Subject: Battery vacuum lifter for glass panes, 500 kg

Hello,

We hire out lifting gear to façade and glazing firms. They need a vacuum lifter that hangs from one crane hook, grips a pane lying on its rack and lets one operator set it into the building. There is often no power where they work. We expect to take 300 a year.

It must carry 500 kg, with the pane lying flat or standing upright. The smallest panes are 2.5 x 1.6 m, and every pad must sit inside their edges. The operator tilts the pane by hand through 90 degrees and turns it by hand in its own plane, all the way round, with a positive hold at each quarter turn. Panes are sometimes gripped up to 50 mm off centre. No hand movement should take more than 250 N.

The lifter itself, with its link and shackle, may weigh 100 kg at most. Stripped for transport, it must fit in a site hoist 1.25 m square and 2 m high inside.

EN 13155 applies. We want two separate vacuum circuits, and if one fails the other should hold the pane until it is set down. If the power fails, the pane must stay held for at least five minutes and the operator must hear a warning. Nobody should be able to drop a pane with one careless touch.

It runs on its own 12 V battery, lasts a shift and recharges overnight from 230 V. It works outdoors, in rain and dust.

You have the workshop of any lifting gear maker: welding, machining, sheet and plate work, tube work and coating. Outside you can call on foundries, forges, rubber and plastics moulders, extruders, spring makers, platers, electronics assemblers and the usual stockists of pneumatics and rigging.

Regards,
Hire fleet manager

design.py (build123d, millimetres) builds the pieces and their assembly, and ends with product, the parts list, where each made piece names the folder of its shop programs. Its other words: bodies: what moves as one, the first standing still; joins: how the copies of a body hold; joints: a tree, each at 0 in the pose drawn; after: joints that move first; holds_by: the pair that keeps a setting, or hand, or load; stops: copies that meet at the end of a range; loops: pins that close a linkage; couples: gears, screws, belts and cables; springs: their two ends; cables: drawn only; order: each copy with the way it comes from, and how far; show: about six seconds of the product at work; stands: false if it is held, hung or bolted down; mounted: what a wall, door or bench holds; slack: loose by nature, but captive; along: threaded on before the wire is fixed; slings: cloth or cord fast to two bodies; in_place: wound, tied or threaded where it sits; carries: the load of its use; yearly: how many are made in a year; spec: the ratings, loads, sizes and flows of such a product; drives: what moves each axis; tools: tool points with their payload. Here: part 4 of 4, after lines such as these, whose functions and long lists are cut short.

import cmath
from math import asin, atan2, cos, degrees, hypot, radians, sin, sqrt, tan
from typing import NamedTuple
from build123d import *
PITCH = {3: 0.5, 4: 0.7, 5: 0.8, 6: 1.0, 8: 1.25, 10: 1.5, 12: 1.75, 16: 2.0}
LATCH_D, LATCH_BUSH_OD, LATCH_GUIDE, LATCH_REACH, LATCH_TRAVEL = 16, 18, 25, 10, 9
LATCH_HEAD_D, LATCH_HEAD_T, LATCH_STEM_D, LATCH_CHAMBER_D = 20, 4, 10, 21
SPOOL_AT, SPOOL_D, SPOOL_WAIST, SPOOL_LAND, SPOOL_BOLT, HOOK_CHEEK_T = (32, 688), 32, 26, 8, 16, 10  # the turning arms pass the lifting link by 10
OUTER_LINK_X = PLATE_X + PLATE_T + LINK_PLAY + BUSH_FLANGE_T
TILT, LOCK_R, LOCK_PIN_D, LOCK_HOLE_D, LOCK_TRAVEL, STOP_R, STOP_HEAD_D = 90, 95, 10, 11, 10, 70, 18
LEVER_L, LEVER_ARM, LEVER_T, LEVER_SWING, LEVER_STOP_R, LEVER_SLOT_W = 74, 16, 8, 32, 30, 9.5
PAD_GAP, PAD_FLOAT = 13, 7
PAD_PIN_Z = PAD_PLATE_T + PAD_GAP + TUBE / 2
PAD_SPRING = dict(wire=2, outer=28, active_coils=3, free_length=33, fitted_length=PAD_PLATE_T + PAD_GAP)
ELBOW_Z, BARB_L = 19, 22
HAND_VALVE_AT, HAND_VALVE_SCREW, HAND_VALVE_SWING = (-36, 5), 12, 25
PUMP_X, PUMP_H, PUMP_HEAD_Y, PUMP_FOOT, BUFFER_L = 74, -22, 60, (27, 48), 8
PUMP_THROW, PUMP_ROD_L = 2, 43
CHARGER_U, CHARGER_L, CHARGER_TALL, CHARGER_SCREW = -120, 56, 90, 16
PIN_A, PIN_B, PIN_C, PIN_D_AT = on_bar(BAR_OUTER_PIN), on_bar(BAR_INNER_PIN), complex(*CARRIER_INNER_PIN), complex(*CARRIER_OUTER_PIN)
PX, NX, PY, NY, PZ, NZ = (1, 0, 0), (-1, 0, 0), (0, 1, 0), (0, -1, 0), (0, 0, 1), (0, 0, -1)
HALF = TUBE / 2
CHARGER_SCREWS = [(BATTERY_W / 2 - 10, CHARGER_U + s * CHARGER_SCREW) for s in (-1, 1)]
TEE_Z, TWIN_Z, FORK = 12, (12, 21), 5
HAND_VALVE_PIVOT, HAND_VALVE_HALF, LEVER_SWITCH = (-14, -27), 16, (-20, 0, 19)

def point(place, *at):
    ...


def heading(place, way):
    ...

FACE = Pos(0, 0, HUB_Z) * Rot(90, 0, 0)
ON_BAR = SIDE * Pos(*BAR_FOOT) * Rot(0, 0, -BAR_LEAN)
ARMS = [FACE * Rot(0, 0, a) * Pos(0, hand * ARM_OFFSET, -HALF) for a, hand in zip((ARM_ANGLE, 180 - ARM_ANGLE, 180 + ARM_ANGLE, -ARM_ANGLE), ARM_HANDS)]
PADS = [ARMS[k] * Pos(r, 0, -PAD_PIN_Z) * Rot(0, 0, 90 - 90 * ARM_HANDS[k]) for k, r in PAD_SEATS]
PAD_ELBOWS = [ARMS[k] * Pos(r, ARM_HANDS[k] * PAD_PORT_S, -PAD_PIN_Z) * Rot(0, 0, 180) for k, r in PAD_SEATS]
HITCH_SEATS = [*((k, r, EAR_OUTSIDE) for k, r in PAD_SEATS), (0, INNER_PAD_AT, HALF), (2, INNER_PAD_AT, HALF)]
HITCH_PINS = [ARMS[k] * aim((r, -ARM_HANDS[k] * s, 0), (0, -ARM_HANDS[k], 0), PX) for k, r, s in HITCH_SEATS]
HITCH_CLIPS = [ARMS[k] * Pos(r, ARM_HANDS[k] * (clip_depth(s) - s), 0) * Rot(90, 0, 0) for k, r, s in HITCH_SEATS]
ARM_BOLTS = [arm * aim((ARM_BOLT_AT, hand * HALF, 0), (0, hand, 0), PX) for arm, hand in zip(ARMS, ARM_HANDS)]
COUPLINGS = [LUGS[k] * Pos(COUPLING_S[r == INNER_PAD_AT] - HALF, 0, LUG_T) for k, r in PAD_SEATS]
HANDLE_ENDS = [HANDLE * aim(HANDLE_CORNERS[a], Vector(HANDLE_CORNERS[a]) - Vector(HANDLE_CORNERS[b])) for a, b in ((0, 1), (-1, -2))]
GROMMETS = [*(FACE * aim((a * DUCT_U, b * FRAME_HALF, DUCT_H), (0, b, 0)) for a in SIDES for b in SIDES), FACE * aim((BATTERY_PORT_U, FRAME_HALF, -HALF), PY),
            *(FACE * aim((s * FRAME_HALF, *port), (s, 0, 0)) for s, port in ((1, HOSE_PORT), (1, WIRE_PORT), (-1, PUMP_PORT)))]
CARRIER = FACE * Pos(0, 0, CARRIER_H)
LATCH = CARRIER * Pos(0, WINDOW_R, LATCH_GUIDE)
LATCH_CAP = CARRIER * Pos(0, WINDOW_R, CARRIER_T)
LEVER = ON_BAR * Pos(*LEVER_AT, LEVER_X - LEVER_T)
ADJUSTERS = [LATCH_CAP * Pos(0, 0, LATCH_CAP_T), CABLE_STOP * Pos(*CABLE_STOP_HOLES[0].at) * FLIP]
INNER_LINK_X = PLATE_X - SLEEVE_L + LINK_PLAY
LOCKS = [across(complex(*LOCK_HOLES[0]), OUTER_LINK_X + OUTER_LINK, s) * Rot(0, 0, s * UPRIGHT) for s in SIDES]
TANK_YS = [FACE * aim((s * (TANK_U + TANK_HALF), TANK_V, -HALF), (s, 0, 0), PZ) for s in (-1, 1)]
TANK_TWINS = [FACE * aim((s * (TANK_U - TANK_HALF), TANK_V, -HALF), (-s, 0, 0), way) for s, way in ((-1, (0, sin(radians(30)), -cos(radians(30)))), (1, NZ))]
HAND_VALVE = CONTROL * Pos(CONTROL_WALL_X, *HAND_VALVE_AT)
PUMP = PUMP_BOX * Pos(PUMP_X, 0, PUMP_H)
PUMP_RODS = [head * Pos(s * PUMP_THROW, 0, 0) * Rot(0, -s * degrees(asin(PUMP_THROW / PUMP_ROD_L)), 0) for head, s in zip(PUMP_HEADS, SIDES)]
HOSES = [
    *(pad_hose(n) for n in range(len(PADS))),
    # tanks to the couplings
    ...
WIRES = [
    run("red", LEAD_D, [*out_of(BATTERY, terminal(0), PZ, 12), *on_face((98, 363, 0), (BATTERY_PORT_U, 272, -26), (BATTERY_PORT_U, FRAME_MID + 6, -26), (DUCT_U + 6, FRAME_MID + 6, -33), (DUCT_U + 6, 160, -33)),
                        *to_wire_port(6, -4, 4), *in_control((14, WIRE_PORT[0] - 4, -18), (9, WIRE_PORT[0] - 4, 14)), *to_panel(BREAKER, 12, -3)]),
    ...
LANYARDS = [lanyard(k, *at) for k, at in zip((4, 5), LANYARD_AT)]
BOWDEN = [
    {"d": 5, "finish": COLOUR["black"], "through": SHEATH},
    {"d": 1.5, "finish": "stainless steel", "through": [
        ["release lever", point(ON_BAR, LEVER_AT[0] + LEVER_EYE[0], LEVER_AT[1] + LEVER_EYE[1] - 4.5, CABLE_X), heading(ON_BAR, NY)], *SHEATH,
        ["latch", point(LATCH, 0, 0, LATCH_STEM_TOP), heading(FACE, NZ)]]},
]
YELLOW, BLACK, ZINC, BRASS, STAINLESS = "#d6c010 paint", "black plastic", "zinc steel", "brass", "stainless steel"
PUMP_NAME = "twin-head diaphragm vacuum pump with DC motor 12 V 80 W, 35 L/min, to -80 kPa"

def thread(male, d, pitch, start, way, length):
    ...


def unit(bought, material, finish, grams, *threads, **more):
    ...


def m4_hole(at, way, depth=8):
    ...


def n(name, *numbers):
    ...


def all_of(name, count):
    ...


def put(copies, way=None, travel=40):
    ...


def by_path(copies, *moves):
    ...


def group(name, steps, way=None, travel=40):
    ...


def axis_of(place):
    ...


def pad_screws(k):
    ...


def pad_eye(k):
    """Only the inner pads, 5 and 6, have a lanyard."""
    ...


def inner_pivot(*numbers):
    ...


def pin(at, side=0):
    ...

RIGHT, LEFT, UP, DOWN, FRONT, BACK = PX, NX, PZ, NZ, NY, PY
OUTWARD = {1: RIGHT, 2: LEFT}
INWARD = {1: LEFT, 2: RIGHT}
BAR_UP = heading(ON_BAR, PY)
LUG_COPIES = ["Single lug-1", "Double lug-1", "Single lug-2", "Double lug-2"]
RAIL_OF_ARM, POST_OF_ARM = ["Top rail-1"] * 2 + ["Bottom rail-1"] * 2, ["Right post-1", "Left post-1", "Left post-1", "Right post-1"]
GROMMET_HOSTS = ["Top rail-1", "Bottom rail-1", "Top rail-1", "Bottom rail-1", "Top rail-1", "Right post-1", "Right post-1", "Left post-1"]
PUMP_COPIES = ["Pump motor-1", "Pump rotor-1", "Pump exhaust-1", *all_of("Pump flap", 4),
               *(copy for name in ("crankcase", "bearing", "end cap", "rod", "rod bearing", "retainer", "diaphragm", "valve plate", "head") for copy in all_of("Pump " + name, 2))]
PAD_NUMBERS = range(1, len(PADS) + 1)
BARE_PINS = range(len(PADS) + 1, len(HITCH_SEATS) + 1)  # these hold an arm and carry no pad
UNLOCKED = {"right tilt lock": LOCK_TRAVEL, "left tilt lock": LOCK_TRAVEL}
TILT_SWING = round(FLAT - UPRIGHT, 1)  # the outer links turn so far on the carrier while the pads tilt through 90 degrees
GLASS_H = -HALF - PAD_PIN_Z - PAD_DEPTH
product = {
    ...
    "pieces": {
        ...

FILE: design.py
        "Pump end cap": unit(PUMP_NAME, "PA6", BLACK, 7),
        "Pump exhaust": unit(PUMP_NAME, "brass C360", BRASS, 30),
        "Pump buffer": unit("rubber buffer 12 x 8, M4 stud and thread", "rubber NR", "black rubber", 4, m4_hole((0, 0, 0), PZ, 6), thread(True, 4, PITCH[4], (0, 0, BUFFER_L), PZ, 6)),
        "Battery": unit("sealed lead-acid battery 12 V 12 Ah", "ABS", "dark grey plastic", 3900),
        "Fuse holder": unit("blade fuse holder with 15 A fuse, on a 6.3 mm receptacle", "PA6 V0", BLACK, 9),
        "Terminal boot": unit("insulated 6.3 mm receptacle", "PA6 V0", BLACK, 3),
        "Strap pad": unit("self-adhesive rubber pad 20 x 3", "rubber EPDM", "black rubber", 1),
        "Charger": unit("sealed class II battery charger, 230 V to 13.8 V 2 A, fused, with brass M4 inserts", "ABS V0", BLACK, 650, *(m4_hole((x, y - CHARGER_U, 0), PZ) for x, y in CHARGER_SCREWS)),
        "Mains plug": unit("moulded mains plug of the charger's cord", "PVC", BLACK, 30),
        "Plug clip": unit("tool clip 16 mm", "PA6", "grey plastic", 4),
    },
    "bodies": {
        "hook": ["Shackle-1", "Lifting link-1", "Lift spool-1"],
        "lift bar": ["Lift bar-1", *all_of("Hook cheek", 2), *all_of("Spacer web", 2), "Right side plate-1", "Left side plate-1", "Cable stop-1", "Cable adjuster-2",
                     "Spool bolt-1", "Spool washer-1", "Shoulder washer-1", "Spool nut-1", *all_of("Lever washer", 2), "Lever bolt-1", "Lever nut-1", "Lever stop-1",
                     *n("Shoulder bolt", 1, 3), *inner_pivot(1, 3)],
        "release lever": ["Release lever-1", "Lever knob-1", "Cable nipple-1"],
        **{f"{side} outer link": [f"Outer link-{k}", *n("Outer bush", *range(4 * k - 3, 4 * k + 1)), f"Tilt lock body-{k}"] for k, side in ((1, "right"), (2, "left"))},
        **{f"{side} inner link": [f"Inner link-{k}", *n("Inner bush", 2 * k - 1, 2 * k)] for k, side in ((1, "right"), (2, "left"))},
        "right plunger": ["Tilt lock plunger-1"], "left plunger": ["Tilt lock plunger-2"],
        "carrier": ["Hub carrier-1", "Latch housing-1", "Right cheek-1", "Left cheek-1", *all_of("Hub bush", 2), *all_of("Tilt stop", 4), "Latch cap-1", *all_of("Latch screw", 4),
                    "Latch bush-1", "Latch spring-1", "Cable adjuster-1", *n("Shoulder bolt", 2, 4), *inner_pivot(2, 4)],
        "latch": ["Latch bolt-1", "Cable stud-1"],
        "frame": ["Back plate-1", "Top rail-1", "Bottom rail-1", "Right post-1", "Left post-1", *LUG_COPIES, *(copy for name, count in {
            "Arm socket": 4, "Loop handle": 1, "Handle cap": 2, "Grommet": 8, "Extension arm": 4, "Arm spigot": 4, "Arm bolt": 4, "Arm nut": 4, "Hitch pin": 6, "Hitch clip": 6,
            "Quick coupling": 6, "Coupling plug": 6, "Index plate": 1, "Index screw": 4, "Spindle": 1, "Spindle screw": 6, "Wear plate": 1, "Hub shim": 1, "Thrust washer": 1, "Spindle nut": 1,
            "Tank shell": 2, "Tank cap": 4, "Tank saddle": 2, "Saddle washer": 4, "Saddle screw": 4, "Band clamp": 2, "Y piece": 2, "Twin elbow": 2,
            "Control tray": 1, "Control cover": 1, "Pump tray": 1, "Pump cover": 1, "Tray screw": 4, "Cover screw": 4, "Clinch nut": 4, "Side screw": 4,
            "Solenoid valve": 2, "Valve coil": 2, "Check valve": 4, "Filter clip": 2, "Line filter": 2, "Floor screw": 6, "Bulkhead elbow": 3, "Bulkhead nut": 3, "Tee": 3,
            "Vacuum gauge": 2, "Gauge dial": 2, "Vacuum switch": 2, "Hand valve": 1, "Hand valve screw": 2, "Battery gauge": 1, "Buzzer": 1, "Main switch": 1, "Apply button": 1,
            "Release button": 1, "Gauge nut": 1, "Button nut": 2, "Switch nut": 2, "Relay board": 1, "Standoff": 4, "Board screw": 4, "Cell holder": 1, "Alarm cell": 1, "Holder screw": 2, "Hose clip": 2, "Hose clip screw": 2,
            "Pump motor": 1, "Pump crankcase": 2, "Pump bearing": 2, "Pump end cap": 2, "Pump diaphragm": 2, "Pump valve plate": 2, "Pump flap": 4, "Pump head": 2,
            "Pump exhaust": 1, "Pump elbow": 2, "Pump buffer": 4, "Pump screw": 4, "Battery tray": 1, "Battery": 1, "Fuse holder": 1, "Terminal boot": 1, "Battery strap": 1, "Strap pad": 2, "Strap screw": 2,
            "Charger": 1, "Charger band": 1, "Charger screw": 2, "Plug clip": 1, "Clip screw": 1, "Mains plug": 1, "Switch tee": 1, "Tee screw": 1, "Switch cover": 1, "Switch cover screw": 2}.items() for copy in all_of(name, count))],
        **{f"pad {k}": [f"Pad rubber-{k}", f"Pad insert-{k}", f"Pad plate-{k}", f"Pad screen-{k}", f"Pad elbow-{k}", f"Pad spring-{k}", *pad_screws(k), *pad_eye(k)] for k in PAD_NUMBERS},
        **{f"arm pin {k}": [f"Hitch pin-{k}", f"Hitch clip-{k}"] for k in BARE_PINS},
        "blow-off lever": ["Hand valve lever-1"],
        "pump rotor": ["Pump rotor-1"],
        **{f"pump rod {k}": [f"Pump rod-{k}", f"Pump rod bearing-{k}", f"Pump retainer-{k}"] for k in (1, 2)},
    },
    # Screws in tapped holes are set with medium threadlocker. The arm and lever bolts work as pins: their lock nuts are snug, not tight.
    "joins": [
        *([a, b, "weld"] for a, b in [  # TIG and MIG fillets
            *(("Back plate-1", tube) for tube in ("Top rail-1", "Bottom rail-1", "Right post-1", "Left post-1")),
            *zip(RAIL_OF_ARM, POST_OF_ARM), *(pair for hosts in (RAIL_OF_ARM, POST_OF_ARM, LUG_COPIES, ["Loop handle-1"] * 4) for pair in zip(all_of("Arm socket", 4), hosts)),
            *(("Hub carrier-1", copy) for copy in ("Right cheek-1", "Left cheek-1", "Latch housing-1")),
            *(("Lift bar-1", copy) for copy in (*all_of("Hook cheek", 2), *all_of("Spacer web", 2), "Cable stop-1")),
            ("Spacer web-1", "Right side plate-1"), ("Spacer web-2", "Left side plate-1"), ("Spacer web-2", "Cable stop-1"),
            *((f"Tank shell-{(k + 1) // 2}", f"Tank cap-{k}") for k in range(1, 5))]),
        *([f"{kind} bush-{k + 1}", f"{kind} link-{k // count + 1}", "press"] for kind, count in (("Outer", 4), ("Inner", 2)) for k in range(2 * count)),
        *([copy, "Hub carrier-1", "press"] for copy in all_of("Hub bush", 2)),
        ["Latch bush-1", "Latch housing-1", "press"],
        *([copy, "Loop handle-1", "press"] for copy in all_of("Handle cap", 2)),
        *([copy, host, "snap"] for copy, host in zip(all_of("Grommet", 8), GROMMET_HOSTS)),
        *([f"Pad rubber-{k}", f"Pad insert-{k}", "overmould"] for k in PAD_NUMBERS),
        *([f"Pad screen-{k}", f"Pad rubber-{k}", "press"] for k in PAD_NUMBERS),
        *([f"Pad spring-{k}", f"Pad plate-{k}", "press"] for k in PAD_NUMBERS),
        *([f"Hitch clip-{k}", f"Hitch pin-{k}", "snap"] for k in range(1, len(HITCH_SEATS) + 1)),
        *([f"Band clamp-{k}", f"{name}-{k}", "clamp"] for k in (1, 2) for name in ("Tank shell", "Tank saddle")),
        *([f"Clinch nut-{k}", "Control tray-1" if k < 3 else "Pump tray-1", "press"] for k in range(1, 5)),
        *([copy, "Control cover-1", "press"] for copy in all_of("Standoff", 4)),
        *([f"Line filter-{k}", f"Filter clip-{k}", "snap"] for k in (1, 2)),
        *([copy, "Battery strap-1", "glue"] for copy in all_of("Strap pad", 2)),
        ["Lifting link-1", "Lift spool-1", "linked"],  # the link only lies round the spool, and the shackle in the link; they swing as one
        *([copy, "Battery-1", "press"] for copy in ("Fuse holder-1", "Terminal boot-1")),  # sprung receptacles on the tabs
        ["Mains plug-1", "Plug clip-1", "snap"], ["Alarm cell-1", "Cell holder-1", "snap"], ["Charger band-1", "Charger-1", "clamp"],
    ],
    "joints": [
        {"name": "suspension", "type": "hinge", "on": "hook", "moves": "lift bar", "at": point(ON_BAR, *SPOOL_AT, 0), "axis": PX, "range": [-15, 15], "holds_by": "load"},
        *({"name": f"{side} {link} link", "type": "hinge", "on": "lift bar", "moves": f"{side} {link} link", "at": pin(at, s * x), "axis": PX}
          for side, s in (("right", 1), ("left", -1)) for link, at, x in (("outer", PIN_A, OUTER_LINK_X), ("inner", PIN_B, INNER_LINK_X))),
        # The range is the outer links' swing, for 90 degrees at the pads. A centred load rests at either end, and the locks hold it there.
        {"name": "tilt", "type": "hinge", "on": "right outer link", "moves": "carrier", "at": pin(PIN_D_AT, OUTER_LINK_X), "axis": NX, "range": [0, TILT_SWING],
         "after": UNLOCKED, "holds_by": ["Tilt lock plunger-1", "Right cheek-1"]},
        {"name": "rotation", "type": "hinge", "on": "carrier", "moves": "frame", "at": point(CARRIER, 0, 0, 0), "axis": BACK,
         "after": {"release lever": LEVER_SWING}, "holds_by": ["Latch bolt-1", "Index plate-1"]},
        # The operator takes up an off-centre load at its edge before he draws the greased latch; 100 N at the knob frees it against 130 N m.
        {"name": "release lever", "type": "hinge", "on": "lift bar", "moves": "release lever", "at": point(LEVER, 0, 0, 0), "axis": PX, "range": [0, LEVER_SWING], "holds_by": "hand"},
        {"name": "latch", "type": "slide", "on": "carrier", "moves": "latch", "at": point(LATCH, 0, 0, 0), "axis": FRONT, "range": [0, LATCH_TRAVEL]},
        *({"name": f"{side} tilt lock", "type": "slide", "on": f"{side} outer link", "moves": f"{side} plunger", "at": point(LOCKS[k - 1], 0, 0, 0), "axis": OUTWARD[k],
           "range": [0, LOCK_TRAVEL], "holds_by": [f"Tilt lock plunger-{k}", f"Tilt lock body-{k}"]} for k, side in ((1, "right"), (2, "left"))),
        *({"name": f"pad {k} float", "type": "slide", "on": "frame", "moves": f"pad {k}", "at": point(PADS[k - 1], 0, 0, PAD_PIN_Z), "axis": FRONT, "range": [0, PAD_FLOAT]} for k in PAD_NUMBERS),
        *({"name": f"arm pin {k}", "type": "hinge", "on": "frame", "moves": f"arm pin {k}", "at": point(HITCH_PINS[k - 1], 0, 0, -HALF), "axis": axis_of(HITCH_PINS[k - 1]), "slack": True} for k in BARE_PINS),

        {"name": "blow-off lever", "type": "hinge", "on": "frame", "moves": "blow-off lever", "at": point(HAND_VALVE, *HAND_VALVE_PIVOT, 0), "axis": FRONT,
         "range": [0, HAND_VALVE_SWING], "holds_by": ["Hand valve lever-1", "Hand valve-1"]},  # the valve's own spring returns it
        {"name": "pump", "type": "hinge", "on": "frame", "moves": "pump rotor", "at": point(PUMP, 0, 0, 0), "axis": UP},
        *({"name": f"pump rod {k}", "type": "hinge", "on": "pump rotor", "moves": f"pump rod {k}", "at": point(PUMP_RODS[k - 1], 0, 0, 0), "axis": UP} for k in (1, 2)),
    ],
    "loops": [
        {"between": ["left outer link", "carrier"], "at": pin(PIN_D_AT, -OUTER_LINK_X), "axis": PX},
        *({"between": [f"{side} inner link", "carrier"], "at": pin(PIN_C, s * INNER_LINK_X), "axis": PX} for side, s in (("right", 1), ("left", -1))),
        *({"between": ["frame", f"pump rod {k}"], "type": "slot", "along": FRONT, "at": point(PUMP_RODS[k - 1], 0, 0, PUMP_ROD_L), "axis": UP} for k in (1, 2)),
    ],
    "stops": [
        {"joint": "tilt", "at": 0, "between": ["Outer link-1", "Tilt stop-1"]}, {"joint": "tilt", "at": TILT_SWING, "between": ["Outer link-1", "Tilt stop-2"]},
        *({"joint": "release lever", "at": at, "between": ["Release lever-1", "Lever stop-1"]} for at in (0, LEVER_SWING)),
        {"joint": "latch", "at": 0, "between": ["Latch bolt-1", "Latch housing-1"]}, {"joint": "latch", "at": LATCH_TRAVEL, "between": ["Latch bolt-1", "Latch cap-1"]},
        *({"joint": f"{side} tilt lock", "at": at, "between": [f"Tilt lock plunger-{k}", f"Tilt lock body-{k}"]} for k, side in ((1, "right"), (2, "left")) for at in (0, LOCK_TRAVEL)),
        *({"joint": f"pad {k} float", "at": at, "between": [f"Pad plate-{k}", f"Hitch pin-{k}"]} for k in PAD_NUMBERS for at in (0, PAD_FLOAT)),
    ],
    "couples": [{"follows": "latch", "drive": "release lever", "ratio": LATCH_TRAVEL / LEVER_SWING, "between": ["Cable stud-1", "Cable nipple-1"], "cable": True}],
    "springs": [
        {"copy": "Latch spring-1", "from": ["carrier", point(LATCH_CAP, 0, 0, 0)], "to": ["latch", point(LATCH, 0, 0, LATCH_HEAD_T)]},
        *({"copy": f"Pad spring-{k}", "from": ["frame", point(PADS[k - 1], 0, 0, PAD_SPRING["fitted_length"])], "to": [f"pad {k}", point(PADS[k - 1], 0, 0, 0)]} for k in PAD_NUMBERS),
    ],
    "slings": [[f"Pump diaphragm-{k}", "frame", f"pump rod {k}"] for k in (1, 2)],  # rubber diaphragms clamped at rim and middle
    "drives": [{"joint": "pump", "by": ["Pump motor-1", "Pump rotor-1"], "rated": 0.18, "peak": 0.6, "speed": 18000}],  # tilt and rotation are worked by hand
    "tools": [{"on": "Back plate-1", "at": point(FACE, 0, 0, GLASS_H), "payload_kg": 500}],
    # Main rail: 12 V from the 12 Ah battery through a 15 A fuse on its terminal and the 10 A switch-breaker to J1; 7.6 A running, 23 A as the pump starts.
    # The mains charger (230 V to 13.8 V 2 A, double insulated) feeds the battery through the same fuse, and fills it in 8 hours.
    # Alarm rail, 25 mA: the main rail or, when that is dead, the 9 V cell on BT1. It feeds only the buzzer on J8.
    # Pump motor, 6.7 A and 22 A at its peak: MOSFET Q1, 30 A plug J2, 2 x 1.5 mm2 through the left post, the top rail and the right post.
    # F1 (2 A) guards all other leads. The battery gauge on J9 is live whenever the main switch is on.
    # Latching relay K1 keeps the state, with or without power. Released: pump and buzzer rest. The apply button on J10 sets it to applied.
    # Vacuum switches, red J3 and green J4: each has two contacts that are closed by good vacuum, so that a broken lead reads as none.
    #   Applied, the pump tops up from 66 to 72 kPa in silence, and the green lamp in the apply button is lit above 60 kPa.
    #   The lamp goes out and the buzzer sounds if either circuit is under 60 kPa, the battery under 10.8 V, or a fuse or the main switch open.
    #   At 60 kPa a pad holds 3.6 kN; on one circuit alone the inner pad carries 3.4 kN of a flat 500 kg.
    # Solenoid valves, 0.4 A each, red J5 and green J6. At rest each joins its pads to its check valve and pump head, so that no loss of power vents them.
    #   Release takes two actions at once: the shrouded button on J7 and the hand valve's switch on J11 lie in series.
    #   Then the pump blows through a check valve into each circuit, and after 3 s K1 goes to released; let go sooner, the lifter takes hold again.
    "cables": [*HOSES, *WIRES, *BOWDEN, *LANYARDS],
    "order": [
        *group("frame weldment", [
            put("Back plate-1"), put("Right post-1", RIGHT), put("Left post-1", LEFT), put("Top rail-1", UP), put("Bottom rail-1", DOWN),
            *(put(f"Arm socket-{k + 1}", heading(place, PX), 200) for k, place in enumerate(ARMS)), put(LUG_COPIES, FRONT), put("Loop handle-1", FRONT)]),
        *(put(f"Handle cap-{k + 1}", axis_of(place)) for k, place in enumerate(HANDLE_ENDS)),
        *(put(f"Grommet-{k + 1}", axis_of(place), 20) for k, place in enumerate(GROMMETS)),
        *(put([f"Quick coupling-{k + 1}", f"Coupling plug-{k + 1}"], axis_of(place)) for k, place in enumerate(COUPLINGS)),
        put("Index plate-1", FRONT, 100), put(all_of("Index screw", 4), FRONT), put("Spindle-1", BACK, 120), put(all_of("Spindle screw", 6), BACK), put("Wear plate-1", FRONT, 100),
        *group("tilt head", [
            *group("carrier", [
                put("Hub carrier-1"), put("Latch housing-1", UP), put("Right cheek-1", RIGHT), put("Left cheek-1", LEFT), put("Hub bush-1", FRONT), put("Hub bush-2", BACK),
                put(n("Tilt stop", 1, 2), RIGHT), put(n("Tilt stop", 3, 4), LEFT), put("Latch bush-1", BACK), put("Latch bolt-1", FRONT, 80), put("Cable stud-1", FRONT), put("Latch spring-1", FRONT, 60),
                put("Latch cap-1", FRONT), put(all_of("Latch screw", 4), FRONT), put("Cable adjuster-1", FRONT)]),
            *group("lift bar", [
                put("Lift bar-1"), put(["Hook cheek-1", "Spacer web-1"], RIGHT), put(["Hook cheek-2", "Spacer web-2"], LEFT), put("Cable stop-1", BACK),
                put("Right side plate-1", RIGHT), put("Left side plate-1", LEFT), put("Cable adjuster-2", axis_of(ADJUSTERS[1])), put("Lever stop-1", LEFT), put("Lever washer-1", LEFT),
                *group("lever", [put("Release lever-1"), put(["Lever knob-1", "Cable nipple-1"], LEFT)], LEFT, 20),
                put("Lever washer-2", LEFT, 15), put("Lever bolt-1", LEFT, 110), put("Lever nut-1", RIGHT, 20)], FRONT, 150),
            *(step for k, side in ((1, "right"), (2, "left")) for step in [
                {"group": f"{side} inner link", "steps": [put(f"Inner link-{k}"), *(put(n(name, 2 * k - 1, 2 * k), OUTWARD[k]) for name in ("Inner bush", "Pivot sleeve"))]},
                put(f"@{side} inner link", FRONT, 200), *(put(n(name, 2 * k - 1, 2 * k), FRONT, 80) for name in ("Pivot washer", "Pivot nut")),
                put(n("Pivot screw", 2 * k - 1, 2 * k), OUTWARD[k], 60),  # driven from outside, while a spanner holds the nut
                *group(f"{side} outer link", [put(f"Outer link-{k}"), put(n("Outer bush", 4 * k - 3, 4 * k - 1), INWARD[k]), put(n("Outer bush", 4 * k - 2, 4 * k), OUTWARD[k])], OUTWARD[k], 30),
                put(n("Shoulder bolt", 2 * k - 1, 2 * k), OUTWARD[k], 95),
                put([f"Tilt lock body-{k}", f"Tilt lock plunger-{k}"], OUTWARD[k], 60)])], FRONT, 120),
        put("Hub shim-1", FRONT), put("Thrust washer-1", FRONT), put("Spindle nut-1", FRONT),
        *group("hook", [put(["Lifting link-1", "Shackle-1"]), by_path("Lift spool-1", (UP, 20), (RIGHT, 80))], BAR_UP, 100),
        put("Spool washer-1", RIGHT), put("Spool bolt-1", RIGHT, 130), put("Shoulder washer-1", LEFT), put("Spool nut-1", LEFT),
        put(all_of("Saddle washer", 4), DOWN), put(all_of("Tank saddle", 2), DOWN), put(all_of("Saddle screw", 4), DOWN, 25),
        *(step for k in (1, 2) for step in group(f"tank {k}", [
            put(f"Tank shell-{k}"), put(f"Tank cap-{2 * k - 1}", RIGHT), put(f"Tank cap-{2 * k}", LEFT),
            put(f"Y piece-{k}", axis_of(TANK_YS[k - 1])), put(f"Twin elbow-{k}", axis_of(TANK_TWINS[k - 1]))], DOWN, 30)),
        {"put": all_of("Band clamp", 2), "in_place": "threaded"}, put(all_of("Hose clip", 2), BACK), put(all_of("Hose clip screw", 2), BACK),
        *group("pump set", [
            put(PUMP_COPIES), put(all_of("Pump elbow", 2), RIGHT), put(all_of("Pump buffer", 4), BACK),
            *group("pump tray", [put("Pump tray-1"), put(n("Clinch nut", 3, 4), RIGHT)], BACK, 60), put(all_of("Pump screw", 4), BACK)], BACK, 130),
        *group("valve set", [
            put("Control tray-1"), put(n("Clinch nut", 1, 2), LEFT), *group("hand valve", [put(["Hand valve-1", "Hand valve lever-1"]), put(n("Check valve", 3, 4), UP)], LEFT),
            put(all_of("Hand valve screw", 2), RIGHT),
            put(all_of("Bulkhead elbow", 3), RIGHT), put(all_of("Bulkhead nut", 3), LEFT), put(all_of("Tee", 3), LEFT),
            *(put([f"Vacuum gauge-{k}", f"Gauge dial-{k}"], FRONT) for k in (1, 2)), put("Vacuum switch-1", FRONT),
            *(put([f"Solenoid valve-{k}", f"Valve coil-{k}"], FRONT, 100) for k in (1, 2)), put(all_of("Filter clip", 2), FRONT, 100), put(all_of("Floor screw", 6), BACK),
            put(n("Check valve", 1, 2), DOWN), put(all_of("Line filter", 2), FRONT, 100)], BACK, 120),
        put(all_of("Tray screw", 4), BACK),
        *group("charger tray", [put("Battery tray-1"), put("Charger-1", UP), put("Charger band-1", UP, 60), put(all_of("Charger screw", 2), DOWN)], UP), put("Battery-1", UP),
        *group("strap", [put("Battery strap-1"), put(all_of("Strap pad", 2), DOWN)], UP, 110), put(all_of("Strap screw", 2), UP),
        put("Plug clip-1", FRONT), put("Clip screw-1", FRONT), put("Mains plug-1", FRONT),
        *group("green switch", [put("Switch tee-1"), put("Vacuum switch-2", RIGHT)], UP), put("Tee screw-1", UP), by_path("Switch cover-1", (RIGHT, 12), (UP, 40)), put(all_of("Switch cover screw", 2), UP),
        put("Pump cover-1", FRONT, 110),
        *group("panel", [
            put("Control cover-1"), put(all_of("Standoff", 4), FRONT), put(["Battery gauge-1", "Buzzer-1", "Main switch-1", "Apply button-1", "Release button-1"], FRONT),
            put(["Gauge nut-1", *all_of("Button nut", 2), *all_of("Switch nut", 2)], BACK), put("Relay board-1", BACK), put(all_of("Board screw", 4), BACK),
            put("Cell holder-1", BACK), put(all_of("Holder screw", 2), UP), put("Alarm cell-1", DOWN, 22)], FRONT, 80),
        put(all_of("Cover screw", 4), FRONT), put(n("Side screw", 1, 2), RIGHT), put(n("Side screw", 3, 4), LEFT),
        *(step for k, place in enumerate(ARMS, 1) for step in group(f"arm {k}", [
            put(f"Extension arm-{k}"), put(f"Arm spigot-{k}", heading(place, NX), 220), put(f"Arm bolt-{k}", axis_of(ARM_BOLTS[k - 1]), 80),
            put(f"Arm nut-{k}", heading(ARM_BOLTS[k - 1], NZ))], heading(place, PX), 240)),
        *(step for k in PAD_NUMBERS for step in group(f"pad {k}", [
            put(f"Pad insert-{k}"), put(f"Pad rubber-{k}", BACK), put(f"Pad screen-{k}", BACK), put(f"Pad plate-{k}", FRONT), *(put(eye, FRONT) for eye in pad_eye(k)), put(pad_screws(k), FRONT),
            put([f"Pad elbow-{k}", f"Pad spring-{k}"], FRONT, 80)], BACK, 80)),
        *(put(f"Hitch pin-{k}", axis_of(place), 100) for k, place in enumerate(HITCH_PINS, 1)),
        *(put(f"Hitch clip-{k}", heading(place, PX), 25) for k, place in enumerate(HITCH_CLIPS, 1)),
        put(["Fuse holder-1", "Terminal boot-1"], UP),
    ],
    "show": [
        {"move": {"pump": 1440, **{f"pad {k} float": PAD_FLOAT for k in PAD_NUMBERS}}, "seconds": 0.7, "steady": True},
        {"move": {"release lever": LEVER_SWING, **{f"pad {k} float": 0 for k in PAD_NUMBERS}}, "seconds": 0.4},
        {"move": {"rotation": 180}, "seconds": 2},
        {"move": {"release lever": 0}, "seconds": 0.3},
        {"move": UNLOCKED, "seconds": 0.3},
        {"move": {"tilt": TILT_SWING}, "seconds": 2},
        {"move": {"right tilt lock": 0, "left tilt lock": 0}, "seconds": 0.3},
        {"move": {"blow-off lever": HAND_VALVE_SWING, "pump": 2160}, "seconds": 0.4},
    ],
    "carries": [{"on": all_of("Pad insert", 6), "newtons": 4905}],
    "stands": False,
    "mounted": ["Shackle-1"],
    "spec": {
        "size": [2200, None, None], "volts": 12, "watts": 95,
        "grams": 87900,  # 86 kg, and the link and shackle that it hangs from
        "loads": [{"joint": "rotation", "newton_metres": 245}],  # 500 kg, 50 mm off centre
        "flows": [{"of": "air", "bar": 0.6, "in": point(PAD_ELBOWS[0], 0, 0, 0), "out": point(PAD_ELBOWS[0], BARB_L / 2, 0, ELBOW_Z), "bore": 3},
                  {"of": "air", "bar": 0.6, "in": point(TANK_YS[0], FORK, 0, BARB_L + 4), "out": point(TANK_TWINS[0], BARB_L - 2, 0, TWIN_Z[0]), "bore": 3}],
    },
}
